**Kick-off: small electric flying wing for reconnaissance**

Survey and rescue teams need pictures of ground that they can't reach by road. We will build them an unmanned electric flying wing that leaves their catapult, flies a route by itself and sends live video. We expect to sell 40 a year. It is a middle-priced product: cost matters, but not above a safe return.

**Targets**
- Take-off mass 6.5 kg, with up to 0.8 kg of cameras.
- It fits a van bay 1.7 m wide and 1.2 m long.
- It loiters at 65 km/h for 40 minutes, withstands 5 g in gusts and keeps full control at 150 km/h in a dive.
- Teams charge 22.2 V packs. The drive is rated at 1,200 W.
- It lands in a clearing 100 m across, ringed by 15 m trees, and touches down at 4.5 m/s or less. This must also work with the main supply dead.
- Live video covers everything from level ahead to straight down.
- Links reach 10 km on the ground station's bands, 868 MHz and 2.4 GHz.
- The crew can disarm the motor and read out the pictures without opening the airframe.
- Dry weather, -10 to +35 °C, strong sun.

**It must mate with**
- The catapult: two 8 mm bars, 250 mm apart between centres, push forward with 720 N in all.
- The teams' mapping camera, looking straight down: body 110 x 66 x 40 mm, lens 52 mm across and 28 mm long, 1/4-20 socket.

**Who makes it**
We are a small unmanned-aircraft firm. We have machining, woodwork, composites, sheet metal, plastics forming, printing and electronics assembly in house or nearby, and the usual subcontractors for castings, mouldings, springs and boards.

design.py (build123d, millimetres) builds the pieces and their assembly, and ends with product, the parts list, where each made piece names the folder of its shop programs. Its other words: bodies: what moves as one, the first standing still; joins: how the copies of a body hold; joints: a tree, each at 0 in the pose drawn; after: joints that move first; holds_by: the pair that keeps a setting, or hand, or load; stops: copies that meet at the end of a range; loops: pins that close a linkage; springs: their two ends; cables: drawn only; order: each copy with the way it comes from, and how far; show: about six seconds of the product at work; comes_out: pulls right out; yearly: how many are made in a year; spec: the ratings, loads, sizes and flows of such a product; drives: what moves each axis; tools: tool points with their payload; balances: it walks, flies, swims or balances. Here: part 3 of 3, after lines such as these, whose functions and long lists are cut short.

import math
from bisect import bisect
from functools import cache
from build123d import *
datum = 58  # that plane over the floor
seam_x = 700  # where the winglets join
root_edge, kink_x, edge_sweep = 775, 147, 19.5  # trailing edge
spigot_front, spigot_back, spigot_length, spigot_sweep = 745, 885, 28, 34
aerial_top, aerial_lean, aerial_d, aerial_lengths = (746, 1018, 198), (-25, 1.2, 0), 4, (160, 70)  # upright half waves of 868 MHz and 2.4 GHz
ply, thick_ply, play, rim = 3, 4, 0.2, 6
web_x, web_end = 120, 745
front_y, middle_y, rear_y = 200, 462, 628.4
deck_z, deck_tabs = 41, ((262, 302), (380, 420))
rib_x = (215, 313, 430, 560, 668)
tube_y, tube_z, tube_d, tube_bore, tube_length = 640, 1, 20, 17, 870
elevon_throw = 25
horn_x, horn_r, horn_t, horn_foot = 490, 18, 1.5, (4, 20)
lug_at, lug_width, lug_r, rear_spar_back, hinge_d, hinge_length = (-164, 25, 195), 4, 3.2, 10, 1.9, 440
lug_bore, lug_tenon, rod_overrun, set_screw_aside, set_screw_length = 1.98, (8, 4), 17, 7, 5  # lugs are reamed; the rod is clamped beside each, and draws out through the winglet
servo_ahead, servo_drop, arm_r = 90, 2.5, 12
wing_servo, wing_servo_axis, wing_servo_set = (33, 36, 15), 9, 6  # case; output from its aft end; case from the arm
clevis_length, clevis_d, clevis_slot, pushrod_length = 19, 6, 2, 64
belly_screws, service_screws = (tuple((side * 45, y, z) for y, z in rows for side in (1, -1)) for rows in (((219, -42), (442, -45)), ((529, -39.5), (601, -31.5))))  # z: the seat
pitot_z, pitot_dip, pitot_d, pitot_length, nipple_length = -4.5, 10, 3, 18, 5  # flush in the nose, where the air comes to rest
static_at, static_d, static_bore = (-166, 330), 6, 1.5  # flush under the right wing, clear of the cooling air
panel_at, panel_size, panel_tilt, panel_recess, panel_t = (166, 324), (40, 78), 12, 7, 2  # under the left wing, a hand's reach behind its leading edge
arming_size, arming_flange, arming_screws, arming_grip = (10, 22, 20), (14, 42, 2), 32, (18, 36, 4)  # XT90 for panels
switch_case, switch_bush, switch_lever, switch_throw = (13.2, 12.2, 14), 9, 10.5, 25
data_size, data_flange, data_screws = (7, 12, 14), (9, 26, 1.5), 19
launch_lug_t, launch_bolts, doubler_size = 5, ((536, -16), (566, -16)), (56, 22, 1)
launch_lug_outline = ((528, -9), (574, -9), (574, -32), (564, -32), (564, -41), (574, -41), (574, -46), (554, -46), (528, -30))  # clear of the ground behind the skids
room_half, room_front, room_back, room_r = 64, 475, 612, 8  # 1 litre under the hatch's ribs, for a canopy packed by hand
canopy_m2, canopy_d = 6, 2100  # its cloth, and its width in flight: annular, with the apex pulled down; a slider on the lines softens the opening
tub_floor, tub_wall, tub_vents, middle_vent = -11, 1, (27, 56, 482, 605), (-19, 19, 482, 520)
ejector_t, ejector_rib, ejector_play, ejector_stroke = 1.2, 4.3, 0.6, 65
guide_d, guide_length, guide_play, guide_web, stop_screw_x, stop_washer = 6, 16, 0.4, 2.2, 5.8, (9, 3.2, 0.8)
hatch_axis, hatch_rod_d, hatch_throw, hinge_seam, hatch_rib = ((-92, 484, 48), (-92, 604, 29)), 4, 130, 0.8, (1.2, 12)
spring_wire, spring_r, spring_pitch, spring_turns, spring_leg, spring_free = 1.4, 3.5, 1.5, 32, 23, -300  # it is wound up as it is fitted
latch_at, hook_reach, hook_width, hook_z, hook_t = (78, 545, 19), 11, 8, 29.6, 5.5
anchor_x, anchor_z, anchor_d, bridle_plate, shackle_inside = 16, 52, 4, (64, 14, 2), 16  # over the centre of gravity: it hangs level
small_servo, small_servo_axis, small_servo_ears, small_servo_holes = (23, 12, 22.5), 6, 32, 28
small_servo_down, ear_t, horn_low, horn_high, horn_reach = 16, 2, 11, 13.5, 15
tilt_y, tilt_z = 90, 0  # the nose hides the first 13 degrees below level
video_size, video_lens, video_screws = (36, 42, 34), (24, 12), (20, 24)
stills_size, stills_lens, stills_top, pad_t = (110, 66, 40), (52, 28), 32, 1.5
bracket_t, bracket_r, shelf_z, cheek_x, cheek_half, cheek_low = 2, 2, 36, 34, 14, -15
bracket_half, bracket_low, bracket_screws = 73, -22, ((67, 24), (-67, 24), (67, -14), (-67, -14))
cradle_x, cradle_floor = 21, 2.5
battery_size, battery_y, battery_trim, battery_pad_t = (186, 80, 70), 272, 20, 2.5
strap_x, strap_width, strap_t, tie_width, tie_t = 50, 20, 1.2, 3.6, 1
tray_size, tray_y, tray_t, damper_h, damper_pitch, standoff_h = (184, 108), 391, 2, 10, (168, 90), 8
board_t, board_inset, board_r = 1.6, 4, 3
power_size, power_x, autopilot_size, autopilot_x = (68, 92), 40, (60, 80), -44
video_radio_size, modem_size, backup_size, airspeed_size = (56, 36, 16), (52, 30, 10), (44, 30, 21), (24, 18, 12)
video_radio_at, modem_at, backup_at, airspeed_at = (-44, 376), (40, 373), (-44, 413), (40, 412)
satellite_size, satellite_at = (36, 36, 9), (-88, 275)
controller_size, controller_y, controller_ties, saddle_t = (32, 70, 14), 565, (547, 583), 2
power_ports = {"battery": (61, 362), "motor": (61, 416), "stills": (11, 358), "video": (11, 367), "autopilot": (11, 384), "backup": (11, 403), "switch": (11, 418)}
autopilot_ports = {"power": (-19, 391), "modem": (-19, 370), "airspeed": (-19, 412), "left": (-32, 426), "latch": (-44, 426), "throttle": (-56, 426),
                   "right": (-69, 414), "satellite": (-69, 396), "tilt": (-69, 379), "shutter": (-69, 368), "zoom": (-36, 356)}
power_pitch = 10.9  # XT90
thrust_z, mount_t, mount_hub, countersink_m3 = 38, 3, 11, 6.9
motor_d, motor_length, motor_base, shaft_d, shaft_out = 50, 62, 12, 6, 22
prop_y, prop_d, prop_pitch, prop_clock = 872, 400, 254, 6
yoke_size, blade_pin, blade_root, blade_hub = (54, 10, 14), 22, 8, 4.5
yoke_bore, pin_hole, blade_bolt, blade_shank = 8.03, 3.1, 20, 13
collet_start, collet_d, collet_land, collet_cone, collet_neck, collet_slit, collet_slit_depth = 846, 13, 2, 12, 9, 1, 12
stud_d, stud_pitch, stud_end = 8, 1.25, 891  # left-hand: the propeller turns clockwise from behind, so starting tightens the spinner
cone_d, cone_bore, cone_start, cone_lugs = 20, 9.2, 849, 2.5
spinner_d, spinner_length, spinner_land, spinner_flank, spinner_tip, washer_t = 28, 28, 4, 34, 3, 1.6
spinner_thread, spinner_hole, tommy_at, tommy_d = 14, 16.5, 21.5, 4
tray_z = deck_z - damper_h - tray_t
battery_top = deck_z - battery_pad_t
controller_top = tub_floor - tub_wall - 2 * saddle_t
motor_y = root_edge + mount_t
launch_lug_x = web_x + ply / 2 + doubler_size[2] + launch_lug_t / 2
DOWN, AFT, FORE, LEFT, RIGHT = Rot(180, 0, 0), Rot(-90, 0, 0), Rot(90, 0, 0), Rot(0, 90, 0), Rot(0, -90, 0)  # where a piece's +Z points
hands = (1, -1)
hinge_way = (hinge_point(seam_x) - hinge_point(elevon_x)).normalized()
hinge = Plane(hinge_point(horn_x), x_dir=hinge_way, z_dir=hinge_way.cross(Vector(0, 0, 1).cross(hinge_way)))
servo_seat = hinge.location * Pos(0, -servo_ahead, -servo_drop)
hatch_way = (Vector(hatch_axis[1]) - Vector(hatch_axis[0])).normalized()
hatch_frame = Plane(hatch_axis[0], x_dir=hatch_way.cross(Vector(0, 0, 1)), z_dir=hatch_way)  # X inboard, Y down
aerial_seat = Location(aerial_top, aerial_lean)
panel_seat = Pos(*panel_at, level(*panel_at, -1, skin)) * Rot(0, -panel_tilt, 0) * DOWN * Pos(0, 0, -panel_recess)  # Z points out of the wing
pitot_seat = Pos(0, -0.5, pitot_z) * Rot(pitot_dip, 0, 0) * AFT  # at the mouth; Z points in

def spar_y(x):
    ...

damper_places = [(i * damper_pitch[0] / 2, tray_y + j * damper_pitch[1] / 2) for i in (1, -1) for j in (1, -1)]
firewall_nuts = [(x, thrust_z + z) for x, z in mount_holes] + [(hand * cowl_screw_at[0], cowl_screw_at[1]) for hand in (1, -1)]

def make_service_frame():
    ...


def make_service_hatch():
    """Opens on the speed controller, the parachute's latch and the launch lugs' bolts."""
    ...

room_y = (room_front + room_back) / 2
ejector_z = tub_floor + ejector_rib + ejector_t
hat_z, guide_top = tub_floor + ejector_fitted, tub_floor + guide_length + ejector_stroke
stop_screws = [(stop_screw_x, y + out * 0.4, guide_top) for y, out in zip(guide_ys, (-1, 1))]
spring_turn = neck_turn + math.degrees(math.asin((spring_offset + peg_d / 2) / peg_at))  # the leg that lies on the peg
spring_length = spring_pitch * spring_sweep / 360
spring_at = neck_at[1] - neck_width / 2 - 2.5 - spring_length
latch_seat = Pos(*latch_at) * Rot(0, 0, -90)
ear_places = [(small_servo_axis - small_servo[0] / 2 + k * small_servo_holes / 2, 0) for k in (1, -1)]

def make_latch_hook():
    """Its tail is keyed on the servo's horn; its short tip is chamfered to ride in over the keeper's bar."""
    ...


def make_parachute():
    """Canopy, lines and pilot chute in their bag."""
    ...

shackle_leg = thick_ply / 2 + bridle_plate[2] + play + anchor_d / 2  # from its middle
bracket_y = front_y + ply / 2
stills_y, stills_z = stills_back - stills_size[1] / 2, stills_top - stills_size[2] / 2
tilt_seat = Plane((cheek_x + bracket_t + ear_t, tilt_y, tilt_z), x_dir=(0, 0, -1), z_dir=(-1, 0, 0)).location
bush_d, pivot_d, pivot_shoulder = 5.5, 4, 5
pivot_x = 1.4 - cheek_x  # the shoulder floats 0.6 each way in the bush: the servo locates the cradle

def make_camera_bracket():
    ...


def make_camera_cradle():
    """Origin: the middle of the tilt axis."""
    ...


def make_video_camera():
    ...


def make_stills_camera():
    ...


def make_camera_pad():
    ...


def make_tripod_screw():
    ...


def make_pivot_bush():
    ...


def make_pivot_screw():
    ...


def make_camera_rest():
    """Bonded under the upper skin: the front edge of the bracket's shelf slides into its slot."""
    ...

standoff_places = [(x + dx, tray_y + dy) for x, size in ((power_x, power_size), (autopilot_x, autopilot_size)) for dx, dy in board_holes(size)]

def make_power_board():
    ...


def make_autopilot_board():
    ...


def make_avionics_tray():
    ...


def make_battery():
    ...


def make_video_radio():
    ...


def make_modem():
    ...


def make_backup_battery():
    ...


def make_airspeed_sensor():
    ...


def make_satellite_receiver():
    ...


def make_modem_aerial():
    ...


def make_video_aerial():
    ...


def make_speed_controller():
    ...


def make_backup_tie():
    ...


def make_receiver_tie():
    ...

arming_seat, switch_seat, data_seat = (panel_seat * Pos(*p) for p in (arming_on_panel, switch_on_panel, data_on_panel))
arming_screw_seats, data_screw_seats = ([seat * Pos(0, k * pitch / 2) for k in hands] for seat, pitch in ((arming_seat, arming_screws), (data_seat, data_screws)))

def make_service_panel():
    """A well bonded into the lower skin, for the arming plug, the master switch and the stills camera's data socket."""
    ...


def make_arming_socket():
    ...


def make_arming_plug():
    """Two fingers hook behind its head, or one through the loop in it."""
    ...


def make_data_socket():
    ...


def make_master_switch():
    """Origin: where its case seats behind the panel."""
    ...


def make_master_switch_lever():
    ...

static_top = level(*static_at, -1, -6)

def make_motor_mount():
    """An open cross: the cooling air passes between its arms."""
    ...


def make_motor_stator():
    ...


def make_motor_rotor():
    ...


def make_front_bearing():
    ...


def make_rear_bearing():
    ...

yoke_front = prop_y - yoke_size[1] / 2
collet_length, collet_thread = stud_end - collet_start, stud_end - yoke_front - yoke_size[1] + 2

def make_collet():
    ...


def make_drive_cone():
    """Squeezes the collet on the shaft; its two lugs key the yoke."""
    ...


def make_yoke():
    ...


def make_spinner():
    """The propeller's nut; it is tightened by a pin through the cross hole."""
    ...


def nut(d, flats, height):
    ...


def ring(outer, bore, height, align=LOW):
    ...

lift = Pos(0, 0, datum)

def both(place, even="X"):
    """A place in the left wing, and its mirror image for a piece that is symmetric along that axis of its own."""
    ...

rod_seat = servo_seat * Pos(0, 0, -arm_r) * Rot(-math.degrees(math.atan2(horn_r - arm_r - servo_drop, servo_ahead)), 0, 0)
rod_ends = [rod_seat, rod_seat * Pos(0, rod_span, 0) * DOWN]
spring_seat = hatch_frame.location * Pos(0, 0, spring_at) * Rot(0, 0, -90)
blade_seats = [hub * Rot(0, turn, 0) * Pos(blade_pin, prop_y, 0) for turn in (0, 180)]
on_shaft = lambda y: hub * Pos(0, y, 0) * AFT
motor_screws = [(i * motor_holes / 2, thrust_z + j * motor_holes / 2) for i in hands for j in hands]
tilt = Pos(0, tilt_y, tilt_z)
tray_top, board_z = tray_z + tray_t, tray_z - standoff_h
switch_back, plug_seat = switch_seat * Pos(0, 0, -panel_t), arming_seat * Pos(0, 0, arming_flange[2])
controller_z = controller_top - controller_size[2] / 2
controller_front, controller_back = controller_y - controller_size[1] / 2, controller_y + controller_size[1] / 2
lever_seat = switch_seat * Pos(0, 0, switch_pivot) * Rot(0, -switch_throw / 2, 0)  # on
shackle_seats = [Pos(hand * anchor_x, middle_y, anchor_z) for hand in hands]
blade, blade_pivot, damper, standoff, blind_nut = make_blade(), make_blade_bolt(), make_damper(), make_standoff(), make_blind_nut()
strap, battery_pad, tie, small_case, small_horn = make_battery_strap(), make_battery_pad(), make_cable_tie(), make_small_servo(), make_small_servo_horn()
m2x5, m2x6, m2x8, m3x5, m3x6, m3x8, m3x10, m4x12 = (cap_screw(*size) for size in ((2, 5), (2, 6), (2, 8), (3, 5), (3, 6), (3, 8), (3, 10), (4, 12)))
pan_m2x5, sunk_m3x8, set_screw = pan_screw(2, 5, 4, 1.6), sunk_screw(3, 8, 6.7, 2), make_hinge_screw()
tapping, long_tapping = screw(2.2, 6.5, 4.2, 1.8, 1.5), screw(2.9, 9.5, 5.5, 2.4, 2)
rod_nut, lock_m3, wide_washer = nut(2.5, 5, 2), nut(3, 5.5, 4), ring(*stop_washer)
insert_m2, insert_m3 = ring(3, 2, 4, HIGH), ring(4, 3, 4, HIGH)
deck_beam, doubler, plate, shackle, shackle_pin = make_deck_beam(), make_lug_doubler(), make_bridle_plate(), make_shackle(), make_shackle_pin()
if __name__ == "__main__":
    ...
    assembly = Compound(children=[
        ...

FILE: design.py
        *[lift * Pos(x, y, z + stop_washer[2]) * tapping for x, y, z in stop_screws],  # Stop screw
        lift * make_parachute(),  # Parachute-1
        *[lift * Pos(0, y, anchor_z) * FORE * plate for y in (middle_y + thick_ply / 2 + bridle_plate[2], middle_y - thick_ply / 2)],  # Bridle plate
        *[lift * p * shackle for p in shackle_seats],  # Shackle
        *[lift * p * FORE * Pos(0, 0, shackle_leg + anchor_d / 2) * shackle_pin for p in shackle_seats],  # Shackle pin
        *[lift * p * small_case for p in (latch_seat, tilt_seat)],  # Small servo
        *[lift * p * small_horn for p in (Pos(*latch_at) * Rot(0, 0, 180), tilt_seat)],  # Small servo horn
        lift * Pos(*latch_at[:2], hook_z) * make_latch_hook(),  # Latch hook-1
        *[lift * p * m2x8 for p in (Pos(*latch_at[:2], hook_z + hook_t), tilt * Pos(cradle_x, 0, 0) * RIGHT)],  # Horn screw
        *[lift * latch_seat * Pos(*p) * DOWN * tapping for p in ear_places],  # Latch servo screw

        lift * make_camera_bracket(),  # Camera bracket-1
        lift * make_camera_rest(),  # Camera rest-1
        *[lift * Pos(x, bracket_y + bracket_t, z) * AFT * m3x6 for x, z in bracket_screws],  # Bracket screw
        *[lift * tilt_seat * Pos(*p) * DOWN * m2x5 for p in ear_places],  # Tilt servo screw
        lift * tilt * make_camera_cradle(),  # Camera cradle-1
        lift * tilt * make_video_camera(),  # Video camera-1
        *[lift * tilt * Pos(i * video_screws[0] / 2, 2 + j * video_screws[1] / 2, -video_size[2] / 2 - cradle_floor) * DOWN * m2x6 for i in hands for j in hands],  # Camera screw
        lift * tilt * Pos(-cheek_x, 0, 0) * RIGHT * make_pivot_bush(),  # Pivot bush-1
        lift * tilt * Pos(pivot_x, 0, 0) * RIGHT * insert_m3,  # Insert M3
        lift * tilt * Pos(pivot_x - pivot_shoulder, 0, 0) * RIGHT * make_pivot_screw(),  # Pivot screw-1
        lift * Pos(0, stills_y, stills_z) * make_stills_camera(),  # Stills camera-1
        lift * Pos(0, bracket_y, stills_z) * FORE * make_camera_pad(),  # Camera pad-1
        lift * Pos(0, bracket_y + bracket_t, stills_z) * AFT * make_tripod_screw(),  # Tripod screw-1

        lift * Pos(0, battery_y, battery_top - battery_size[2]) * make_battery(),  # Battery-1
        *[lift * Pos(hand * strap_x, battery_y, battery_top) * battery_pad for hand in hands],  # Battery pad
        *[lift * Pos(hand * strap_x, battery_y, (deck_z + ply + battery_top - battery_size[2]) / 2) * Plane.YZ.location * strap for hand in hands],  # Battery strap
        lift * Pos(0, tray_y, tray_z) * make_avionics_tray(),  # Avionics tray-1
        *[lift * Pos(*p, deck_z - damper_h / 2) * damper for p in damper_places],  # Damper
        *[lift * Pos(*p, deck_z + ply) * lock_m3 for p in damper_places],  # Lock nut M3
        *[lift * Pos(*p, tray_z) * DOWN * lock_m3 for p in damper_places],  # Lock nut M3
        *[lift * Pos(*p, board_z) * standoff for p in standoff_places],  # Standoff
        *[lift * Pos(*p, tray_top) * m3x5 for p in standoff_places],  # Board screw
        *[lift * Pos(*p, board_z - board_t) * DOWN * m3x5 for p in standoff_places],  # Board screw
        lift * Pos(power_x, tray_y, board_z) * Rot(0, 180, 0) * make_power_board(),  # Power board-1
        lift * Pos(autopilot_x, tray_y, board_z) * Rot(0, 180, 0) * make_autopilot_board(),  # Autopilot board-1
        lift * Pos(*video_radio_at, tray_top) * make_video_radio(),  # Video transmitter-1
        lift * Pos(*modem_at, tray_top) * make_modem(),  # Modem-1
        lift * Pos(*backup_at, tray_top) * make_backup_battery(),  # Backup battery-1
        lift * Pos(*backup_at, (tray_z + tray_top + backup_size[2]) / 2) * Plane.YZ.location * make_backup_tie(),  # Backup tie-1
        lift * Pos(*airspeed_at, tray_top) * make_airspeed_sensor(),  # Airspeed sensor-1
        lift * Pos(*satellite_at, deck_z + ply) * make_satellite_receiver(),  # Satellite receiver-1
        lift * Pos(*satellite_at, deck_z + (ply + satellite_size[2]) / 2) * Plane.YZ.location * make_receiver_tie(),  # Receiver tie-1
        lift * aerial_seat * make_modem_aerial(),  # Modem aerial-1
        lift * both(aerial_seat)[1] * make_video_aerial(),  # Video aerial-1
        lift * make_service_panel(),  # Service panel-1
        lift * arming_seat * make_arming_socket(),  # Arming socket-1
        *[lift * p * Pos(0, 0, arming_flange[2]) * long_tapping for p in arming_screw_seats],  # Arming socket screw
        lift * plug_seat * make_arming_plug(),  # Arming plug-1
        lift * switch_back * make_master_switch(),  # Master switch-1
        lift * lever_seat * make_master_switch_lever(),  # Master switch lever-1
        lift * switch_seat * nut(6, 10, 3),  # Switch nut-1
        lift * data_seat * make_data_socket(),  # Data socket-1
        *[lift * p * Pos(0, 0, data_flange[2]) * tapping for p in data_screw_seats],  # Data socket screw
        lift * Pos(0, controller_y, controller_top - controller_size[2]) * make_speed_controller(),  # Speed controller-1
        *[lift * Pos(0, y, controller_z + saddle_t / 2) * FORE * tie for y in controller_ties],  # Cable tie
        lift * make_service_frame(),  # Service frame-1
        lift * make_service_hatch(),  # Service hatch-1
        *[lift * Pos(*p) * DOWN * insert_m3 for p in service_screws],  # Insert M3
        *[lift * Pos(x, y, z - 3.2) * DOWN * sunk_m3x8 for x, y, z in service_screws],  # Hatch screw

        lift * Pos(0, motor_y, thrust_z) * FORE * make_motor_mount(),  # Motor mount-1
        *[lift * Pos(x, root_edge + 0.1, z) * FORE * sunk_m3x8 for x, z in motor_screws],  # Motor screw
        *[lift * Pos(x, motor_y, z) * AFT * m3x8 for x, z in firewall_nuts[:4]],  # Mount screw
        *[lift * Pos(x, root_edge + 4, z) * AFT * m3x10 for x, z in firewall_nuts[4:]],  # Cowl screw
        lift * Pos(0, motor_y, thrust_z) * AFT * make_motor_stator(),  # Motor stator-1
        lift * on_shaft(motor_y) * make_front_bearing(),  # Motor front bearing-1
        lift * on_shaft(motor_y + motor_length - 15) * make_rear_bearing(),  # Motor rear bearing-1
        lift * on_shaft(motor_y) * make_motor_rotor(),  # Motor rotor-1
        lift * on_shaft(collet_start) * make_collet(),  # Collet-1
        lift * on_shaft(cone_start) * make_drive_cone(),  # Drive cone-1
        lift * on_shaft(prop_y) * make_yoke(),  # Yoke-1
        lift * on_shaft(yoke_front + yoke_size[1]) * ring(16, 8.4, washer_t),  # Washer M8-1
        lift * on_shaft(yoke_front + yoke_size[1] + washer_t) * make_spinner(),  # Spinner-1
        *[lift * p * blade for p in blade_seats],  # Blade
        *[lift * p * Pos(0, 0, yoke_size[2] / 2) * blade_pivot for p in blade_seats],  # Blade bolt
        *[lift * p * DOWN * Pos(0, 0, yoke_size[2] / 2) * lock_m3 for p in blade_seats],  # Lock nut M3
    ])


def point(*place):
    """A point of the aircraft, over the floor."""
    return list(Vector(*place) + Vector(0, 0, datum))


def copies(name, *numbers):
    """copies("Blade", 1, 2), or a run of them: copies("Blade", range(1, 3))."""
    return [f"{name}-{k}" for n in numbers for k in (n if isinstance(n, range) else [n])]


def made(name, material, finish, **more):
    return {name: {"folder": name.lower().replace(" ", "_"), "material": material, "finish": finish, **more}}


def unit(name, what, material, finish, grams, **more):
    return {name: {"bought": what, "material": material, "finish": finish, "grams": grams, **more}}


def thread(male, d, pitch, start, end, **more):
    return {"male": male, "d": d, "pitch": pitch, "from": list(start), "to": list(end), **more}


def put(names, way=None, travel=30, **more):
    names = [names] if isinstance(names, str) else names
    return {"put": names, **({"from": list(way), "travel": travel} if way else {}), **more}


def cable(d, finish, start_way, end_way, *points):
    """A cable through points of the frame; a point may name another body first."""
    bodies = [p[0] if isinstance(p[0], str) else "frame" for p in points]
    places = [Vector(*p[-3:]) for p in points]
    ways = [Vector(start_way), *((b - a).normalized() + (c - b).normalized() for a, b, c in zip(places, places[1:], places[2:])), Vector(end_way)]
    return {"d": d, "finish": finish, "through": [[body, point(place), list(way.normalized())] for body, place, way in zip(bodies, places, ways)]}


def socket(ports, name, shift=0):
    return ports[name][0], ports[name][1] + shift, board_z - board_t


def mirrored(v, hand):
    return [hand * v.X, v.Y, v.Z]


X, Y, Z, NX, NY, NZ = (1, 0, 0), (0, 1, 0), (0, 0, 1), (-1, 0, 0), (0, -1, 0), (0, 0, -1)
sides = (("left", 1, 1), ("right", -1, 2))
lead_d, poles = 4.6, ((1, "red rubber"), (-1, "black rubber"))  # the motor's current
white, paint, birch = "white plastic", "white paint", "birch"
motor_name = "brushless outrunner motor 5062, 400 KV, 22.2 V, 40 A (60 A for 30 s), 1200 W, shaft 6, two ball bearings"
wing_servo_name = "digital wing servo 36 x 15 x 33, metal gears 300:1, ball bearing, 6 V, 0.7 N m, travel 120 deg"
small_servo_name = "digital servo 23 x 12, metal gears, 6 V, 0.3 N m, travel 120 deg"
spigot_way = Vector(1, 0, 0).rotate(Axis.Z, spigot_sweep)
hinge_axes = {hand: [hinge_way.X, hand * hinge_way.Y, hand * hinge_way.Z] for hand in hands}
spring_tips = [(spring_seat * Pos(-spring_r, spring_leg, 0)).position,
               (hatch_frame.location * Pos(0, 0, spring_at + spring_length) * Rot(0, 0, spring_turn) * Pos(spring_leg, -spring_r, 0)).position]
servo_lead = (servo_seat * Pos(-wing_servo_set - wing_servo[0], -18, 4)).position
wing_plates = ("Root rib", "Inner rib", "Middle rib", "Outer rib", "Tip rib")
body_plates = ("Front bulkhead-1", "Middle bulkhead-1", "Rear bulkhead-1")
skins = ("Lower skin-1", "Upper skin-1")
skids = [f"{side} {where} skid" for where in ("body", "wing") for side in ("Left", "Right")]
panel_way, lever_way = Plane(panel_seat).z_dir, Plane(lever_seat).z_dir
switch_name = "toggle switch M6, DPDT, with locking lever, 5 A 28 V"


def servo_cable(name, hand, *first):
    wing = ((web_x, 407, -10), (150, 440, -10), (168, 540, 0), (170, tube_y, 15.5), (185, 680, 6), (rib_x[0], 690, 1), (rib_x[1], 696, 1), (rib_x[2], 706, 1), servo_lead)
    return cable(3, "black plastic", NZ, mirrored(hinge_way, hand), socket(autopilot_ports, name), *first, *(mirrored(Vector(p), hand) for p in wing))


def aerial_cable(hand, x, length):
    wing = ((96, 376, 30), (108, 388, 16), (web_x, 398, 6), (146, 440, 0), (160, 540, 6), (162, tube_y, 16), (182, 686, 10), (rib_x[0], 700, 0.5), (rib_x[1], 722, 1), (rib_x[2], 768, 2),
            (466, 803, 3), (510, 819, 3), (535, 812, 3), (rib_x[3], 800, 3), (610, 806, 3), (rib_x[4], 824, 3), (seam_x, 846, 3), (729.5, 886, 15), (741, 926, 36))
    bore = [(aerial_seat * Pos(0, 0, -along)).position for along in sorted({aerial_lengths[0], max(aerial_lengths[0] - 10, length), length}, reverse=True)]
    return cable(2.5, "#b08050 plastic", (hand, 0, 0), mirrored(Plane(aerial_seat).z_dir, hand), (hand * x, 372, 36), *(mirrored(Vector(p), hand) for p in (*wing, *bore)))


def behind(seat, depth, aside=0):
    """Where a lead ends, at the back of a part of the service panel."""
    return tuple((seat * Pos(0, aside, -depth)).position)


def wing_steps(side, hand, k):
    name, up = side.capitalize(), mirrored(hinge.z_dir, hand)
    down, outboard, rod_way = [-v for v in up], mirrored(hinge_way, hand), Vector(mirrored(Plane(rod_seat).y_dir, hand))
    return [
        {"group": f"{side} elevon", "steps": [put(f"{name} elevon-1"), put(copies("Insert M2", range(3 * k + 10, 3 * k + 13)), down), put(f"Control horn-{k}", down)]},
        put(f"{name} winglet-1", mirrored(spigot_way, hand), 60), put(("Modem aerial-1", "Video aerial-1")[k - 1], mirrored(Plane(aerial_seat).z_dir, hand), 190),
        put(f"@{side} elevon", path=[mirrored(hinge.y_dir * 3.6, hand), [0, 0, 50]]),
        put(f"Hinge rod-{k}", outboard, hinge_length + 20), put(copies("Hinge screw", range(3 * k - 2, 3 * k + 1)), down),
        {"group": f"{side} servo", "steps": [
            put([f"Wing servo-{k}", f"Wing servo arm-{k}"]), put(f"Clevis-{2 * k - 1}", rod_way), put(f"Clevis pin-{2 * k - 1}", outboard),
            put(f"Pushrod-{k}", rod_way), put(f"Rod nut-{2 * k - 1}", rod_way, 70), put(f"Rod nut-{2 * k}", rod_way), put(f"Clevis-{2 * k}", rod_way)]},
        put(f"@{side} servo", down, 50),
        put(copies("Servo screw", 2 * k - 1, 2 * k), down), put(f"Clevis pin-{2 * k}", outboard, 15),
        put(f"{name} servo cover-1", NZ), put(copies("Cover screw", range(4 * k - 3, 4 * k + 1)), NZ)]


product = {
    "name": "301 reconnaissance flying wing",
    "yearly": 40,
    "balances": True,
    "pieces": {
        **made("Lower skin", "ASA", white), **made("Upper skin", "ASA", white), **made("Window", "PC", "clear"),
        **{k: v for n in ("Left elevon", "Right elevon") for k, v in made(n, "ASA", paint).items()},
        **{k: v for n in ("Left winglet", "Right winglet", "Motor cowl", "Left servo cover", "Right servo cover", "Belly hatch", "Service hatch", "Parachute hatch", "Chin guard", *skids)
           for k, v in made(n, "PA12", paint).items()},
        **{k: v for n in ("Hinge lug", "Left servo frame", "Right servo frame", "Left hatch frame", "Right hatch frame", "Service frame", "Window frame", "Parachute tub", "Latch hook",
                             "Ejector plate", "Camera cradle", "Camera rest", "Static port", "Service panel")
           for k, v in made(n, "PA12", white).items()},
        **{k: v for n in (*wing_plates, "Body web", "Main spar", "Rear spar", "Nose stringer", "Tail web", "Front bulkhead", "Middle bulkhead", "Rear bulkhead", "Deck", "Deck beam")
           for k, v in made(n, "plywood", birch).items()},
        **{k: v for n in ("Firewall", "Avionics tray", "Control horn") for k, v in made(n, "phenolic laminate", "#8a6a3a plastic").items()},
        **made("Wear strip", "HDPE", white), **made("Battery pad", "foam", "black foam"), **made("Landing pad", "foam", "black foam"), **made("Camera pad", "rubber EPDM", "black rubber"),

        **made("Launch lug", "aluminium 7075-T6", "aluminium", threads=[thread(False, 4, 0.7, (*p, 0), (*p, launch_lug_t)) for p in launch_bolts]),
        **made("Lug doubler", "aluminium 6061-T6", "aluminium"), **made("Motor mount", "aluminium 6061-T6", "aluminium"), **made("Yoke", "aluminium 7075-T6", "aluminium"),
        **made("Drive cone", "aluminium 6061-T6", "aluminium"), **made("Bridle plate", "aluminium 6061-T6", "aluminium"),
        **made("Collet", "aluminium 7075-T6", "aluminium", threads=[thread(True, stud_d, stud_pitch, (0, 0, collet_length - collet_thread), (0, 0, collet_length), left=True)]),
        **made("Spinner", "aluminium 6061-T6", "aluminium", threads=[thread(False, stud_d, stud_pitch, (0, 0, 0), (0, 0, spinner_thread), left=True)]),
        **made("Camera bracket", "aluminium 5052-H32", "aluminium"),
        **made("Hinge rod", "stainless steel 304", "stainless steel"), **made("Hatch rod", "stainless steel 304", "stainless steel"),
        **made("Hatch spring", "stainless spring steel 301", "stainless steel", flexible=True), **made("Ejector spring", "stainless steel 304", "stainless steel"),
        **made("Power board", "FR4", "green plastic"), **made("Autopilot board", "FR4", "green plastic"),
        **unit("Spar tube", f"carbon fibre tube {tube_d} x {tube_bore} x {tube_length}", "carbon fibre", "black plastic", 118),
        **unit("Motor stator", motor_name, "steel and copper", "copper", 190,
               threads=[thread(False, 3, 0.5, (x, z - thrust_z, 0), (x, z - thrust_z, 8)) for x, z in motor_screws]),
        **unit("Motor rotor", motor_name, "steel", "black paint", 181), **unit("Motor front bearing", motor_name, "steel", "steel", 6), **unit("Motor rear bearing", motor_name, "steel", "steel", 3),
        **unit("Blade", "folding propeller blade 16 x 10, carbon, root 8 mm, pin 3 mm", "carbon fibre", "#2b1a1c plastic", 14),
        **unit("Blade bolt", f"propeller bolt M3 x {blade_bolt}, plain shank {blade_shank}, class 12.9", "alloy steel", "blackened steel", 1.4,
               threads=[thread(True, 3, 0.5, (0, 0, -blade_shank), (0, 0, -blade_bolt))]),
        **unit("Speed controller", "brushless speed controller 80 A, 22.2 V, sensorless, with brake and a current limit set to 60 A", "circuit board in sleeve", "black plastic", 75),
        **unit("Wing servo", wing_servo_name, "aluminium", "black paint", 31), **unit("Wing servo arm", wing_servo_name, "aluminium", "aluminium", 3),
        **unit("Small servo", small_servo_name, "pa6, glass-filled", "black plastic", 15),
        **unit("Small servo horn", small_servo_name, "pom", white, 1, threads=[thread(False, 2, 0.4, (0, 0, horn_high), (0, 0, horn_high - 6))]),
        **unit("Clevis", "aluminium clevis M2.5 for a 2 mm screw pin", "aluminium", "aluminium", 1,
               threads=[thread(False, 2.5, 0.45, (0, clevis_length, 0), (0, clevis_length - 7.5, 0)), thread(False, 2, 0.4, (-clevis_slot / 2, 0, 0), (-clevis_d / 2, 0, 0))]),
        **unit("Battery", "lithium polymer battery 6S, 22.2 V, 14 Ah, with 80 A fuse, protection and thermistor", "lithium polymer", "#30343c plastic", 2000),
        **unit("Backup battery", "nickel metal hydride battery, 8 cells 2/3 AAA, 9.6 V, 0.3 Ah, with a keyed JST VH plug", "nickel metal hydride", "blue plastic", 60),
        **unit("Battery strap", "hook-and-loop strap 20 x 400", "nylon webbing", "red fabric", 6, flexible=True),
        **{k: v for n in ("Cable tie", "Backup tie", "Receiver tie") for k, v in unit(n, "releasable cable tie 3.6 x 140", "nylon", "black plastic", 0.6, flexible=True).items()},
        **unit("Parachute", f"annular parachute with pull-down apex, {canopy_m2} m2 of light ripstop, {canopy_d} mm across in flight, Cd 2.2 on that disc, rated 4 m/s at 7.5 kg, "
               "with slider, pilot chute, lines and bridle, packed in its bag", "nylon fabric", "orange fabric", 360),
        **unit("Shackle", "D shackle 4 mm, stainless", "stainless steel", "stainless steel", 6,
               threads=[thread(False, anchor_d, 0.7, (0, shackle_leg - anchor_d / 2, 0), (0, shackle_leg + anchor_d / 2, 0))]),
        **unit("Shackle pin", "shackle pin M4 with hexagon socket, stainless", "stainless steel", "stainless steel", 2,
               threads=[thread(True, anchor_d, 0.7, (0, 0, 1.5 - 2 * shackle_leg), (0, 0, -2 * shackle_leg - anchor_d))]),
        **unit("Stop washer", "large or penny washer ISO7093 M3, 9 x 0.8, zinc steel", "mild steel", "zinc steel", 0.35),
        **unit("Video camera", "zoom block video camera with serial control, 12 V 3 W", "aluminium", "black paint", 120,
               threads=[thread(False, 2, 0.4, (x, y, -video_size[2] / 2), (x, y, 5 - video_size[2] / 2)) for x in (-video_screws[0] / 2, video_screws[0] / 2) for y in (2 - video_screws[1] / 2, 2 + video_screws[1] / 2)]),
        **unit("Stills camera", "mapping camera with 20 mm lens, 12 V 4 W, wakes on power, with shutter and USB sockets", "magnesium", "black paint", 380,
               threads=[thread(False, 6.35, 1.27, (0, stills_size[1] / 2, 0), (0, stills_size[1] / 2 - 8, 0))]),
        **unit("Tripod screw", "camera screw 1/4-20 x 8.5, hexagon socket", "stainless steel", "stainless steel", 4, threads=[thread(True, 6.35, 1.27, (0, 0, 0), (0, 0, -8.5))]),
        **unit("Pivot bush", "flanged plastic bush 4 x 5.5 x 3", "acetal", "grey plastic", 0.2),
        **unit("Pivot screw", "shoulder screw 4 x 5, M3", "stainless steel", "stainless steel", 1.5, threads=[thread(True, 3, 0.5, (0, 0, -pivot_shoulder), (0, 0, -pivot_shoulder - 5))]),
        **unit("Video transmitter", "video transmitter 2.4 GHz, 12 V 6 W", "aluminium", "aluminium", 45),
        **unit("Modem", "telemetry modem 868 MHz, 5 V 2 W", "circuit board in a can", "steel", 20),
        **unit("Airspeed sensor", "air data module with differential and absolute pressure sensors, two nipples, 5 V 0.1 W", "circuit board", "black plastic", 5),
        **unit("Satellite receiver", "satellite receiver with patch aerial and compass, 5 V 0.3 W", "plastic", "black plastic", 22),
        **unit("Modem aerial", f"coaxial dipole aerial 868 MHz, {aerial_d} x {aerial_lengths[0]}, 50 ohm", "copper in a sleeve", white, 5),
        **unit("Video aerial", f"coaxial dipole aerial 2.4 GHz, {aerial_d} x {aerial_lengths[1]}, 50 ohm", "copper in a sleeve", white, 3),
        **unit("Pitot tube", f"pitot tube {pitot_d} mm, straight, with a nipple for 2 mm hose", "aluminium", "aluminium", 0.4),
        **unit("Arming socket", "XT90 panel socket with flange, 90 A", "nylon", "yellow plastic", 10), **unit("Arming plug", "XT90 bridging plug with grip and pull loop, 90 A", "nylon", "red plastic", 12),
        **unit("Master switch", switch_name, "brass", "nickel plated", 4.4, threads=[thread(True, 6, 0.75, (0, 0, 0.5), (0, 0, switch_bush))]), **unit("Master switch lever", switch_name, "brass", "chrome", 0.9),
        **unit("Data socket", "USB-C panel socket with flange and lead, sealed", "nylon", "black plastic", 3),
        **unit("Damper", "rubber damper 8 x 10, two studs M3 x 8", "rubber", "black rubber", 2,
               threads=[thread(True, 3, 0.5, (0, 0, k * damper_h / 2), (0, 0, k * (damper_h / 2 + 8))) for k in hands]),
        **unit("Standoff", "hexagon standoff M3 x 8, female-female, aluminium", "aluminium", "aluminium", 0.4, threads=[thread(False, 3, 0.5, (0, 0, 0), (0, 0, standoff_h))]),
        **unit("Blind nut", "flanged press-in nut M3, knurled, for a 4.2 hole", "stainless steel", "stainless steel", 0.4,  # its knurl is drawn smooth
               threads=[thread(False, 3, 0.5, (0, 0, 1), (0, 0, -2.8))]),
        **{name: {"bought": size} for name, size in {
            "Lug bolt": "ISO4762 M4x12", "Lock nut M3": "ISO10511 M3", "Washer M8": "ISO7089 M8", "Switch nut": "ISO4035 M6x0.75", "Hinge screw": f"ISO4026 M2x{set_screw_length}",
            "Guard screw": "ISO4762 M2x8", "Stop screw": "TAPPING 2.2x6.5", "Arming socket screw": "TAPPING 2.9x9.5", "Data socket screw": "TAPPING 2.2x6.5",
            "Insert M2": "INSERT M2x4", "Insert M3": "INSERT M3x4", "Servo screw": "ISO4762 M2x6", "Cover screw": "ISO7045 M2x5", "Clevis pin": "ISO4762 M2x6",
            "Rod nut": "ISO4032 M2.5", "Pushrod": f"ROD M2.5x{pushrod_length}", "Hatch screw": "ISO10642 M3x8", "Strip screw": "ISO10642 M3x8", "Horn screw": "ISO4762 M2x8",
            "Latch servo screw": "TAPPING 2.2x6.5", "Bracket screw": "ISO4762 M3x6", "Tilt servo screw": "ISO4762 M2x5", "Camera screw": "ISO4762 M2x6",
            "Board screw": "ISO4762 M3x5", "Motor screw": "ISO10642 M3x8", "Mount screw": "ISO4762 M3x8", "Cowl screw": "ISO4762 M3x10"}.items()},
    },
    "bodies": {
        "frame": [],
        "propeller": ["Motor rotor-1", "Collet-1", "Drive cone-1", "Yoke-1", "Washer M8-1", "Spinner-1", *copies("Blade bolt", 1, 2), *copies("Lock nut M3", 9, 10)],
        "blade 1": ["Blade-1"], "blade 2": ["Blade-2"],
        **{f"{side} elevon": [f"{side.capitalize()} elevon-1", f"Hinge rod-{k}", f"Control horn-{k}", *copies("Insert M2", range(3 * k + 10, 3 * k + 13)),
                              *copies("Hinge screw", range(3 * k - 2, 3 * k + 1))] for side, hand, k in sides},
        **{f"{side} servo arm": [f"Wing servo arm-{k}"] for side, hand, k in sides},
        **{f"{side} rod": [f"Pushrod-{k}", *(c for n in ("Clevis", "Clevis pin", "Rod nut") for c in copies(n, 2 * k - 1, 2 * k))] for side, hand, k in sides},
        "latch": ["Small servo horn-1", "Latch hook-1", "Horn screw-1"],
        "hatch": ["Parachute hatch-1"], "ejector": ["Ejector plate-1"], "parachute": ["Parachute-1"], "switch": ["Master switch lever-1"],
        "camera": ["Small servo horn-2", "Horn screw-2", "Camera cradle-1", "Video camera-1", *copies("Camera screw", range(1, 5)), "Insert M3-9", "Pivot screw-1"],
    },
    "joins": [
        [*skins, "glue"], ["Firewall-1", "Upper skin-1", "glue"],
        *([plate, s, "glue"] for s in skins for plate in (*body_plates, *(c for n in (*wing_plates, "Body web", "Main spar", "Rear spar", "Nose stringer") for c in copies(n, 1, 2)),
                                                         "Left winglet-1", "Right winglet-1")),
        *([plate, web, "glue"] for web in copies("Body web", 1, 2) for plate in (*body_plates, "Deck-1")),
        *([beam, n, "glue"] for beam in copies("Deck beam", 1, 2) for n in ("Deck-1", *body_plates[:2], "Upper skin-1")), *(["Deck-1", n, "glue"] for n in body_plates[:2]),
        *([f"{n}-{k}", f"{other}-{k}", "glue"] for k in (1, 2) for n in (*wing_plates, "Body web") for other in ("Main spar", "Nose stringer")),
        *([f"{n}-{k}", "Spar tube-1", "glue"] for k in (1, 2) for n in (*wing_plates[:3], "Body web", "Tail web")),
        *([web, plate, "glue"] for web in copies("Tail web", 1, 2) for plate in ("Rear bulkhead-1", "Firewall-1", "Lower skin-1")),
        *([f"Blind nut-{k}", "Firewall-1" if k < 7 else "Front bulkhead-1", "press"] for k in range(1, 11)),
        *([f"Hinge lug-{n}", f"Rear spar-{(n + 2) // 3}", "glue"] for n in range(1, 7)),
        *([f"Control horn-{k}", f"{side.capitalize()} elevon-1", "glue"] for side, hand, k in sides),
        *([f"Lug doubler-{n}", f"Body web-{(n + 1) // 2}", "glue"] for n in range(1, 5)), *([f"{n}-1", "Lower skin-1", "glue"] for n in skids),
        *([n, "Lower skin-1", "glue"] for n in ("Left servo frame-1", "Right servo frame-1", "Left hatch frame-1", "Right hatch frame-1", "Service frame-1", "Window frame-1", "Static port-1", "Service panel-1")),
        # The inserts are knurled, and are melted in with a hot iron
        *([c, f"{side.capitalize()} servo frame-1", "press"] for side, hand, k in sides for c in copies("Insert M2", 2 * k - 1, 2 * k, range(4 * k + 1, 4 * k + 5))),
        *([c, f"{side.capitalize()} hatch frame-1", "press"] for side, hand, k in sides for c in copies("Insert M3", k, k + 2)),
        *([c, "Belly hatch-1", "press"] for c in copies("Insert M3", range(5, 9))), ["Insert M3-9", "Camera cradle-1", "press"],
        *([c, "Service frame-1", "press"] for c in copies("Insert M3", range(10, 14))),
        *([c, f"{side.capitalize()} elevon-1", "press"] for side, hand, k in sides for c in copies("Insert M2", range(3 * k + 10, 3 * k + 13))),
        *([c, "Window frame-1", "press"] for c in copies("Insert M2", range(19, 25))),
        ["Window-1", "Chin guard-1", "glue"], ["Camera rest-1", "Upper skin-1", "glue"], ["Pitot tube-1", "Window frame-1", "glue"], ["Landing pad-1", "Belly hatch-1", "glue"],
        *(["Parachute tub-1", n, "glue"] for n in ("Upper skin-1", "Middle bulkhead-1")), ["Hatch rod-1", "Parachute tub-1", "glue"],
        *([n, "Middle bulkhead-1", "glue"] for n in copies("Bridle plate", 1, 2)),
        ["Pivot bush-1", "Camera bracket-1", "press"], ["Camera pad-1", "Camera bracket-1", "glue"],
        *([n, "Deck-1", "glue"] for n in copies("Battery pad", 1, 2)), *(["Receiver tie-1", n, "tie"] for n in ("Satellite receiver-1", "Deck-1")),
        *([strap, "Battery-1", "tie"] for strap in copies("Battery strap", 1, 2)),
        *([tie, n, "tie"] for tie in copies("Cable tie", 1, 2) for n in ("Speed controller-1", "Parachute tub-1")),
        *([n, "Avionics tray-1", "glue"] for n in ("Video transmitter-1", "Modem-1", "Airspeed sensor-1")),  # foam tape, which peels off
        *(["Backup tie-1", n, "tie"] for n in ("Backup battery-1", "Avionics tray-1")),
        ["Modem aerial-1", "Left winglet-1", "glue"], ["Video aerial-1", "Right winglet-1", "glue"],  # a bead of silicone at the crown, which cuts free
        ["Arming plug-1", "Arming socket-1", "press"],  # sprung contacts, pulled by hand
        ["Collet-1", "Motor rotor-1", "clamp"],  # a taper collet, which the spinner draws into the drive cone
        # Removable thread locker; every other screw in a metal thread has it too, unless it has a lock nut or holds a hatch or cover
        *([f"Clevis pin-{k}", f"Clevis-{k}", "glue"] for k in range(1, 5)), ["Spinner-1", "Collet-1", "glue"],
    ],
    "joints": [
        {"name": "propeller", "type": "hinge", "on": "frame", "moves": "propeller", "at": point(0, prop_y, thrust_z), "axis": list(NY)},
        *({"name": f"blade {k} fold", "type": "hinge", "on": "propeller", "moves": f"blade {k}", "at": point(seat.position), "axis": list(Plane(seat).z_dir), "range": [0, 90], "holds_by": "load"}
          for k, seat in enumerate(blade_seats, 1)),
        *(joint for side, hand, k in sides for joint in (
            {"name": f"{side} elevon", "type": "hinge", "on": "frame", "moves": f"{side} elevon", "at": point(mirrored(hinge.origin, hand)), "axis": hinge_axes[hand], "range": [-elevon_throw, elevon_throw]},
            # The servo travels 60 degrees each way, of which the elevon uses 40
            {"name": f"{side} servo", "type": "hinge", "on": "frame", "moves": f"{side} servo arm", "at": point(mirrored(servo_seat.position, hand)), "axis": hinge_axes[hand]},
            {"name": f"{side} rod", "type": "hinge", "on": f"{side} servo arm", "moves": f"{side} rod", "at": point(mirrored(rod_seat.position, hand)), "axis": hinge_axes[hand]})),
        {"name": "parachute latch", "type": "hinge", "on": "frame", "moves": "latch", "at": point(*latch_at), "axis": list(NZ), "range": [0, 90]},
        {"name": "parachute hatch", "type": "hinge", "on": "frame", "moves": "hatch", "at": point(*hatch_axis[0]), "axis": list(-hatch_way), "range": [0, hatch_throw],
         "after": {"parachute latch": 90}, "holds_by": ["Latch hook-1", "Parachute hatch-1"]},
        {"name": "ejector", "type": "slide", "on": "frame", "moves": "ejector", "at": point(0, room_y, ejector_z), "axis": list(Z), "range": [0, ejector_stroke],
         "after": {"parachute latch": 90, "parachute hatch": hatch_throw}, "holds_by": ["Parachute-1", "Parachute hatch-1"]},
        {"name": "parachute", "type": "slide", "on": "ejector", "moves": "parachute", "at": point(0, room_y, ejector_z), "axis": list(Z), "range": [0, 90], "comes_out": True, "holds_by": "load",
         "after": {"parachute latch": 90, "parachute hatch": hatch_throw, "ejector": ejector_stroke}},
        {"name": "master switch", "type": "hinge", "on": "frame", "moves": "switch", "at": point(lever_seat.position), "axis": list(Plane(switch_seat).y_dir),
         "range": [0, switch_throw], "holds_by": ["Master switch lever-1", "Master switch-1"]},
        {"name": "camera tilt", "type": "hinge", "on": "frame", "moves": "camera", "at": point(0, tilt_y, tilt_z), "axis": list(X), "range": [0, 90]},
    ],
    "loops": [{"between": [f"{side} rod", f"{side} elevon"], "at": point(mirrored(rod_ends[1].position, hand)), "axis": hinge_axes[hand]} for side, hand, k in sides],
    "stops": [*({"joint": f"blade {k} fold", "at": end, "between": [f"Blade-{k}", "Yoke-1"]} for k in (1, 2) for end in (0, 90)),
              {"joint": "parachute hatch", "at": 0, "between": ["Parachute hatch-1", "Parachute tub-1"]},
              {"joint": "parachute hatch", "at": hatch_throw, "between": ["Parachute hatch-1", "Parachute tub-1"]},
              {"joint": "ejector", "at": 0, "between": ["Ejector plate-1", "Parachute tub-1"]}, {"joint": "ejector", "at": ejector_stroke, "between": ["Ejector plate-1", "Stop washer-1"]},
              {"joint": "parachute", "at": 0, "between": ["Parachute-1", "Ejector plate-1"]}],
    "springs": [{"copy": "Hatch spring-1", "from": ["frame", point(spring_tips[0])], "to": ["hatch", point(spring_tips[1])]},
                {"copy": "Ejector spring-1", "from": ["frame", point(0, room_y, tub_floor)], "to": ["ejector", point(0, room_y, hat_z)]}],
    "drives": [
        {"joint": "propeller", "by": ["Motor stator-1", "Motor rotor-1"], "rated": 0.9, "peak": 1.3, "speed": 7400 * 6},
        *({"joint": f"{side} elevon", "by": [f"Wing servo-{k}", f"Wing servo arm-{k}"], "rated": 0.35, "peak": 0.7 * horn_r / arm_r, "speed": 400 * arm_r / horn_r} for side, hand, k in sides),
        {"joint": "parachute latch", "by": ["Small servo-1", "Small servo horn-1"], "rated": 0.1, "peak": 0.3, "speed": 400},
        {"joint": "camera tilt", "by": ["Small servo-2", "Small servo horn-2"], "rated": 0.1, "peak": 0.3, "speed": 60},
    ],
    "tools": [{"on": "Camera bracket-1", "at": point(0, stills_y, stills_z), "payload_kg": 0.8}],
    # Rails, from the 22.2 V battery and its 80 A fuse through the power board's shunt, the three low ones behind a 5 A fuse and one pole of the master switch:
    #   22.2 V, 60 A peak: the red lead runs through the arming plug (the stop: pulled, it cuts the motor) to the speed controller, and three phase leads to the motor, which it also brakes
    #   6 V, 3 A: two wing servos, latch servo and tilt servo, by three-core leads from the autopilot
    #   5 V, 1.5 A: autopilot with its gyros and standby barometer, modem, satellite receiver with compass, air data module
    #   12 V, 1.2 A: video transmitter, and through it the video camera, whose zoom has a serial lead; stills camera, with a shutter lead and a USB lead to the service panel
    #   9.6 V backup battery: through its own fuse, the switch's other pole and a diode into the 5 V and 6 V converters; a second diode keeps it off the main supply,
    #   which trickle-charges it; the autopilot reads its voltage
    # Plugs aren't drawn: XT90 and keyed headers on the boards, of which none fits a socket that could harm it, 3.5 mm bullets at the controller, and a three-pin plug beside each servo
    "cables": [
        *(cable(lead_d, finish, Y, Z, (power_ports["battery"][0] + 14 * k, battery_y + battery_size[1] / 2, -12), (power_ports["battery"][0] + 5 * k, 340 + 2 * k, -11 - 3 * k), socket(power_ports, "battery", k * power_pitch / 2))
          for k, finish in poles),
        cable(lead_d, "red rubber", NZ, panel_way, socket(power_ports, "motor", -power_pitch / 2), (76, 398, -4), (100, 366, 2), (web_x, 322, 14), (140, 304, 25), behind(arming_seat, arming_size[2], power_pitch / 2)),
        cable(lead_d, "red rubber", -panel_way, Y, behind(arming_seat, arming_size[2], -power_pitch / 2), (142, 320, 22), (web_x, 340, 4), (98, 384, -12), (66, 432, -22), (22, middle_y + 8, -26), (3, controller_front, controller_z)),
        cable(lead_d, "black rubber", NZ, Y, socket(power_ports, "motor", power_pitch / 2), (54, 440, -12), (30, middle_y + 8, -23), (10, controller_front, controller_z)),
        cable(4, "grey plastic", NZ, panel_way, socket(power_ports, "switch"), (26, 408, -8), (84, 380, -20), (web_x, 348, -8), (134, 346, 10), (146, 346, 13), behind(switch_back, switch_case[2])),
        cable(2, "red fabric", panel_way, -panel_way, *(tuple((plug_seat * Pos(*p)).position) for p in ((-3, 14.5, 17), (-9, 26, 24), (0, 42, 22), (9, 26, 24), (3, 14.5, 17)))),  # the pull loop
        *(cable(lead_d, finish, Y, (0, 1, 1), (5.2 * k, controller_back, controller_z), (5.2 * k, tube_y, -16), (lead_d * k, root_edge - 5, 6.5), (lead_d * k, motor_y + 8, thrust_z - motor_d / 2 + 2.5))
          for k, finish in (*poles, (0, "yellow rubber"))),
        cable(3, "black plastic", NZ, Y, socket(autopilot_ports, "throttle"), (-44, 442, -12), (-30, middle_y + 8, -20), (-10, controller_front, controller_z)),
        servo_cable("left", 1, (-14, 418, -16), (60, 407, -24), (102, 405, -14)),
        servo_cable("right", -1, (-80, 410, -4), (-102, 405, -10)),
        cable(3, "black plastic", NZ, NX, socket(autopilot_ports, "latch"), (-28, 438, -4), (50, 448, 0), (86, middle_y + 6, 4), (104, 526, 6), (latch_at[0] + small_servo[1] / 2, latch_at[1] + 7, latch_at[2] - 12)),
        cable(3, "black plastic", NZ, NY, socket(autopilot_ports, "tilt"), (-84, 368, 2), (-106, 320, 6), (-106, 236, 8), (-94, front_y, 10), (-68, 138, 18), (0, 129, 28), (42, 122, 18), (47, tilt_y + small_servo[1] / 2, 10)),
        cable(2, "black plastic", NZ, X, socket(autopilot_ports, "shutter"), (-82, 358, -4), (-104, 320, -2), (-104, 236, 0), (-92, front_y, 2), (-76, 174, 8), (-stills_size[0] / 2, stills_y, stills_z)),
        cable(2, "grey plastic", (-1, 1, 0), Y, ("camera", -6, tilt_y + 2 + video_size[1] / 2, tilt_z), (-30, 123, 22), (-63, 138, 16), (-82, 168, 20), (-96, front_y, 22), (-106, 240, 18), (-104, 316, 20), (-66, 332, 35), (video_radio_at[0], video_radio_at[1] - video_radio_size[1] / 2, 36)),
        cable(2, "black plastic", (-1, 1, 0), Z, ("camera", -2, tilt_y + 2 + video_size[1] / 2, tilt_z), (-28, 125, 20), (-62, 137, 12), (-80, 168, 15), (-90, front_y, 16), (-101, 240, 13), (-100, 322, 12),
              (-54, 344, 2), socket(autopilot_ports, "zoom")),
        cable(3, "black plastic", NZ, NX, socket(power_ports, "stills"), (24, 346, 2), (86, 336, 8), (102, 314, -4), (102, 236, -4), (90, front_y, -6), (76, 182, 4), (stills_size[0] / 2, stills_y + 8, stills_z)),
        cable(3, "black plastic", X, panel_way, (stills_size[0] / 2, stills_y - 6, stills_z), (78, 174, 14), (92, front_y, 16), (103, 240, 20), (106, 290, 24), (web_x, 324, 29), (156, 345, 22), behind(data_seat, data_size[2])),
        cable(3, "black plastic", Y, Z, (satellite_at[0], satellite_at[1] + satellite_size[1] / 2, 48), (-98, 356, 50), (-101, 380, 32), (-96, 392, 6), (-80, 396, 0), socket(autopilot_ports, "satellite")),
        cable(3, "grey plastic", NZ, Z, socket(power_ports, "autopilot"), (-4, 391, 0), socket(autopilot_ports, "power")),
        *(cable(2, "grey plastic", NX, Z, (x, autopilot_ports[name][1] + shift, 39), (7, autopilot_ports[name][1] + shift, 35), (-7, autopilot_ports[name][1], 0), socket(autopilot_ports, name))
          for name, x, shift in (("modem", modem_at[0] - modem_size[0] / 2, 6), ("airspeed", airspeed_at[0] - airspeed_size[0] / 2, -6))),
        *(cable(1.6, finish, X, Z, (x, power_ports[name][1] + 1.27 * k, 39), (-8, power_ports[name][1] + 1.27 * k, 32), (2, power_ports[name][1] + 1.27 * k, 0), socket(power_ports, name, 1.27 * k))
          for name, x in (("video", video_radio_at[0] + video_radio_size[0] / 2), ("backup", backup_at[0] + backup_size[0] / 2)) for k, finish in ((-1, "red plastic"), (1, "black plastic"))),
        aerial_cable(1, modem_at[0] + modem_size[0] / 2, aerial_lengths[0]), aerial_cable(-1, video_radio_size[0] / 2 - video_radio_at[0], aerial_lengths[1]),
        cable(3, "clear", Plane(pitot_seat).z_dir, NX, tuple((pitot_seat * Pos(0, 0, pitot_length + nipple_length)).position), (14, 46, 8), (42, 66, 18), (56, 100, 22), (78, 160, 4), (94, front_y, 2),
              (107, 240, 4), (108, 330, 10), (102, 384, 30), (84, 408, 36), (airspeed_at[0] + airspeed_size[0] / 2, airspeed_at[1] + 4, 37)),
        cable(4.5, "clear", Z, NX, (*static_at, static_top + nipple_length), (-150, 332, 14), (-web_x, 334, 28), (-90, 334, 36), (-56, 346, 37.5), (0, 346, 37.5), (58, 348, 37.5), (76, 370, 37.5),
              (72, 400, 37.5), (airspeed_at[0] + airspeed_size[0] / 2, airspeed_at[1] - 4, 37)),
        # The bridle: its slack is folded into the bag, and pays out as the pack leaves
        *(cable(3, "yellow fabric", (0, 1, -0.3), Y, (hand * anchor_x, middle_y + 4, anchor_z + shackle_inside), ("parachute", hand * anchor_x, room_front + 1, anchor_z + shackle_inside - 5)) for hand in hands),
    ],
    "order": [
        {"group": "parachute bay", "steps": [
            put("Middle bulkhead-1"), put("Bridle plate-1", Y), put("Bridle plate-2", NY), put(copies("Shackle", 1, 2), Z, 50), put(copies("Shackle pin", 1, 2), NY), put("Parachute tub-1", Y),
            put("Ejector spring-1", Z, 110), put("Ejector plate-1", Z, 110), put(copies("Stop washer", 1, 2), Z), put(copies("Stop screw", 1, 2), Z),
            put("Parachute-1", Z, 110),  # it is packed last, and before every flight, through the open hatch
            put("Parachute hatch-1", -hatch_frame.y_dir, 80), put("Hatch spring-1", NX, 50), put("Hatch rod-1", hatch_way, 160)]},
        *({"group": f"{side} web", "steps": [put(f"Body web-{k}"), put(f"Lug doubler-{2 * k - 1}", (hand, 0, 0)), put(f"Lug doubler-{2 * k}", (-hand, 0, 0))]} for side, hand, k in sides),
        {"group": "front bulkhead", "steps": [put("Front bulkhead-1"), put(copies("Blind nut", range(7, 11)), NY)]},
        {"group": "firewall", "steps": [put("Firewall-1"), put(copies("Blind nut", range(1, 7)), NY)]},
        {"group": "frame", "steps": [
            put("@right web"), put("Deck-1", X, 20), put("@front bulkhead", X, 260), put("@parachute bay", X, 260), put("Rear bulkhead-1", X, 260), put("@left web", X),
            put(copies("Deck beam", 1, 2), Z, 40), put(copies("Tail web", 1, 2), Y), put("@firewall", Y),
            put("Spar tube-1", X, 620),
            *(step for side, hand, k in sides for step in (
                {"group": f"{side} ribs", "steps": [put(f"Main spar-{k}"), put([f"{n}-{k}" for n in wing_plates], Z, 70)]}, put(f"@{side} ribs", (hand, 0, 0), 330))),
            put(copies("Nose stringer", 1, 2), NY, 60), put(copies("Rear spar", 1, 2), Y),
            *(put(copies("Hinge lug", range(3 * k - 2, 3 * k + 1)), mirrored(hinge.y_dir, hand)) for side, hand, k in sides), put(copies("Battery pad", 1, 2), NZ, 110),
            put(copies("Damper", range(1, 5)), NZ, 110), put(copies("Lock nut M3", range(1, 5)), Z)]},
        *({"group": f"{side} servo frame", "steps": [put(f"{side.capitalize()} servo frame-1"), put(copies("Insert M2", 2 * k - 1, 2 * k), mirrored(-hinge.z_dir, hand)),
                                                     put(copies("Insert M2", range(4 * k + 1, 4 * k + 5)), NZ)]} for side, hand, k in sides),
        *({"group": f"{side} hatch frame", "steps": [put(f"{side.capitalize()} hatch frame-1"), put(copies("Insert M3", k, k + 2), NZ)]} for side, hand, k in sides),
        {"group": "service frame", "steps": [put("Service frame-1"), put(copies("Insert M3", range(10, 14)), NZ)]},
        {"group": "window frame", "steps": [put("Window frame-1"), put(copies("Insert M2", range(19, 25)), NZ)]},
        {"group": "service panel", "steps": [put("Service panel-1"), put(["Master switch-1", "Master switch lever-1"], path=[list(-panel_way * (switch_bush + 0.2)), list(-lever_way * 30)]),
                                             put("Switch nut-1", path=[list(panel_way * (switch_bush - panel_t + 0.2)), list(lever_way * 30)])]},
        {"group": "upper skin", "steps": [put("Upper skin-1"), put("Camera rest-1", NZ, 70)]},
        put("Lower skin-1"), *(put(f"@{side} {what} frame", Z, 80) for what in ("hatch", "servo") for side, hand, k in sides), put("@service frame", Z, 80), put("@window frame", Z, 80),
        put("@service panel", -panel_way, 80), put("Static port-1", Z, 60), put("Pitot tube-1", -Plane(pitot_seat).z_dir, 50),
        put("@frame", Z, 150), put("@upper skin", Z, 120), put([f"{n}-1" for n in skids], NZ),
        *(step for side, hand, k in sides for step in (
            put(f"Launch lug-{k}", NZ, 60), put(copies("Lug bolt", 2 * k - 1, 2 * k), path=[[-hand * 44, 0, 0], [0, 0, -60]]))),
        put("Arming socket-1", panel_way, 40), put(copies("Arming socket screw", 1, 2), panel_way), put("Data socket-1", panel_way), put(copies("Data socket screw", 1, 2), panel_way),
        *(step for side in sides for step in wing_steps(*side)),
        {"group": "latch", "steps": [put(["Small servo-1", "Small servo horn-1"]), put("Latch hook-1", Z), put("Horn screw-1", Z)]},
        put("@latch", path=[[6, 0, 0], [0, 0, -18], [-7, 0, 0], [0, 0, -80]]), put(copies("Latch servo screw", 1, 2), NZ, 70),
        put("Speed controller-1", NZ, 50), put(copies("Cable tie", 1, 2), in_place="tied"), put("Service hatch-1", NZ, 40), put(copies("Hatch screw", range(5, 9)), NZ),
        put("Satellite receiver-1", path=[[-satellite_at[0], 0, 0], [0, 0, -120]]), put("Receiver tie-1", in_place="tied"),
        {"group": "motor", "steps": [put(["Motor stator-1", "Motor rotor-1", "Motor front bearing-1", "Motor rear bearing-1"]), put("Motor mount-1", NY), put(copies("Motor screw", range(1, 5)), NY)]},
        put("@motor", Y), put(copies("Mount screw", range(1, 5)), Y, 90), put("Motor cowl-1", Y, 110), put(copies("Cowl screw", 1, 2), Y, 110),
        {"group": "blades", "steps": [put("Yoke-1"), *(step for k, seat in enumerate(blade_seats, 1) for step in (
            put(f"Blade-{k}", Plane(seat).x_dir), put(f"Blade bolt-{k}", Plane(seat).z_dir), put(f"Lock nut M3-{8 + k}", -Plane(seat).z_dir)))]},
        put("Collet-1", Y), put("Drive cone-1", Y, 50), put("@blades", Y, 40), put("Washer M8-1", Y), put("Spinner-1", Y),
        {"group": "cradle", "steps": [put("Camera cradle-1"), put("Insert M3-9", NX)]},
        {"group": "cameras", "steps": [
            put("Camera bracket-1"), put("Pivot bush-1", path=[[6, 0, 0], [0, 0, -40]]), put("@cradle", NZ, 60), put(["Small servo-2", "Small servo horn-2"], X),
            put(copies("Tilt servo screw", 1, 2), X), put("Horn screw-2", path=[[-12, 0, 0], [0, -40, 0]]), put("Pivot screw-1", NX), put("Video camera-1", NY, 60),
            put(copies("Camera screw", range(1, 5)), NZ), put("Camera pad-1", NZ, 60), put("Stills camera-1", NZ, 70), put("Tripod screw-1", Y)]},
        put("@cameras", path=[[0, 180, 0], [0, 0, -120]]), put(copies("Bracket screw", range(1, 5)), path=[[0, 40, 0], [0, 0, -110]]),
        {"group": "avionics", "steps": [
            put("Avionics tray-1"), put(copies("Standoff", range(1, 9)), NZ), put(copies("Board screw", range(1, 9)), Z), put(["Power board-1", "Autopilot board-1"], NZ),
            put(copies("Board screw", range(9, 17)), NZ), put(["Video transmitter-1", "Modem-1", "Backup battery-1", "Airspeed sensor-1"], Z),
            put("Backup tie-1", in_place="tied")]},
        put("@avionics", path=[[0, 0, -20], [0, -16, 0], [0, 0, -110]]), put(copies("Lock nut M3", range(5, 9)), NZ, 100),
        put("Battery-1", NZ, 120), put(copies("Battery strap", 1, 2), in_place="threaded"),

        {"group": "belly hatch", "steps": [put("Belly hatch-1"), put(copies("Insert M3", range(5, 9)), NZ), put("Wear strip-1", NZ), put(copies("Strip screw", range(1, 5)), NZ), put("Landing pad-1", Z)]},
        put("@belly hatch", NZ, 40), put(copies("Hatch screw", range(1, 5)), NZ),
        {"group": "window", "steps": [put("Chin guard-1"), put("Window-1", Z)]},
        put("@window", NZ, 50), put(copies("Guard screw", range(1, 7)), NZ), put("Arming plug-1", panel_way),
    ],
    "show": [
        {"move": {"propeller": 720, "left elevon": elevon_throw, "right elevon": elevon_throw}, "seconds": 1.2, "steady": True},
        {"move": {"propeller": 1440, "left elevon": elevon_throw, "right elevon": -elevon_throw, "camera tilt": 45}, "seconds": 1.2, "steady": True},
        {"move": {"propeller": 2160, "left elevon": -elevon_throw, "right elevon": elevon_throw, "camera tilt": 90}, "seconds": 1.2, "steady": True},
        {"move": {"propeller": 2520, "left elevon": 0, "right elevon": 0, "camera tilt": 0}, "seconds": 0.9},
        {"move": {"blade 1 fold": 88, "blade 2 fold": 88}, "seconds": 0.6},
        {"move": {"parachute latch": 90}, "seconds": 0.4},
        {"move": {"parachute hatch": hatch_throw}, "seconds": 0.5},
        {"move": {"ejector": ejector_stroke}, "seconds": 0.25},
        {"move": {"parachute": 90}, "seconds": 0.4},
    ],
    "spec": {"grams": 6500, "size": [1500, None, None], "volts": 22.2, "watts": 1200, "mates": [["Stills camera-1", "1/4-20"]],
             "loads": [*({"on": f"Launch lug-{k}", "newtons": 360, "way": list(NY), "at": point(hand * launch_lug_x, launch_lug_outline[3][0], launch_lug_outline[3][1] - 4)}
                         for side, hand, k in sides),  # the catapult, 10 g
                       *({"on": f"Shackle-{k}", "newtons": 325, "way": [0, 1, 1], "at": point(hand * anchor_x, middle_y, anchor_z + shackle_inside)} for side, hand, k in sides),  # the parachute opens, 9 g
                       *({"on": f"Middle rib-{k}", "newtons": 110, "way": list(Z), "at": point(hand * rib_x[2], spar_y(rib_x[2]), 10)} for side, hand, k in sides),  # the outer wing's lift, 5 g
                       *({"on": f"{side.capitalize()} body skid-1", "newtons": 1400, "way": list(Z), "at": point(hand * web_x, middle_y, -datum)} for side, hand, k in sides),  # a landing on turf, 40 g
                       *({"joint": f"{side} elevon", "newton_metres": 0.35} for side, hand, k in sides)]},  # full throw at 150 km/h
}
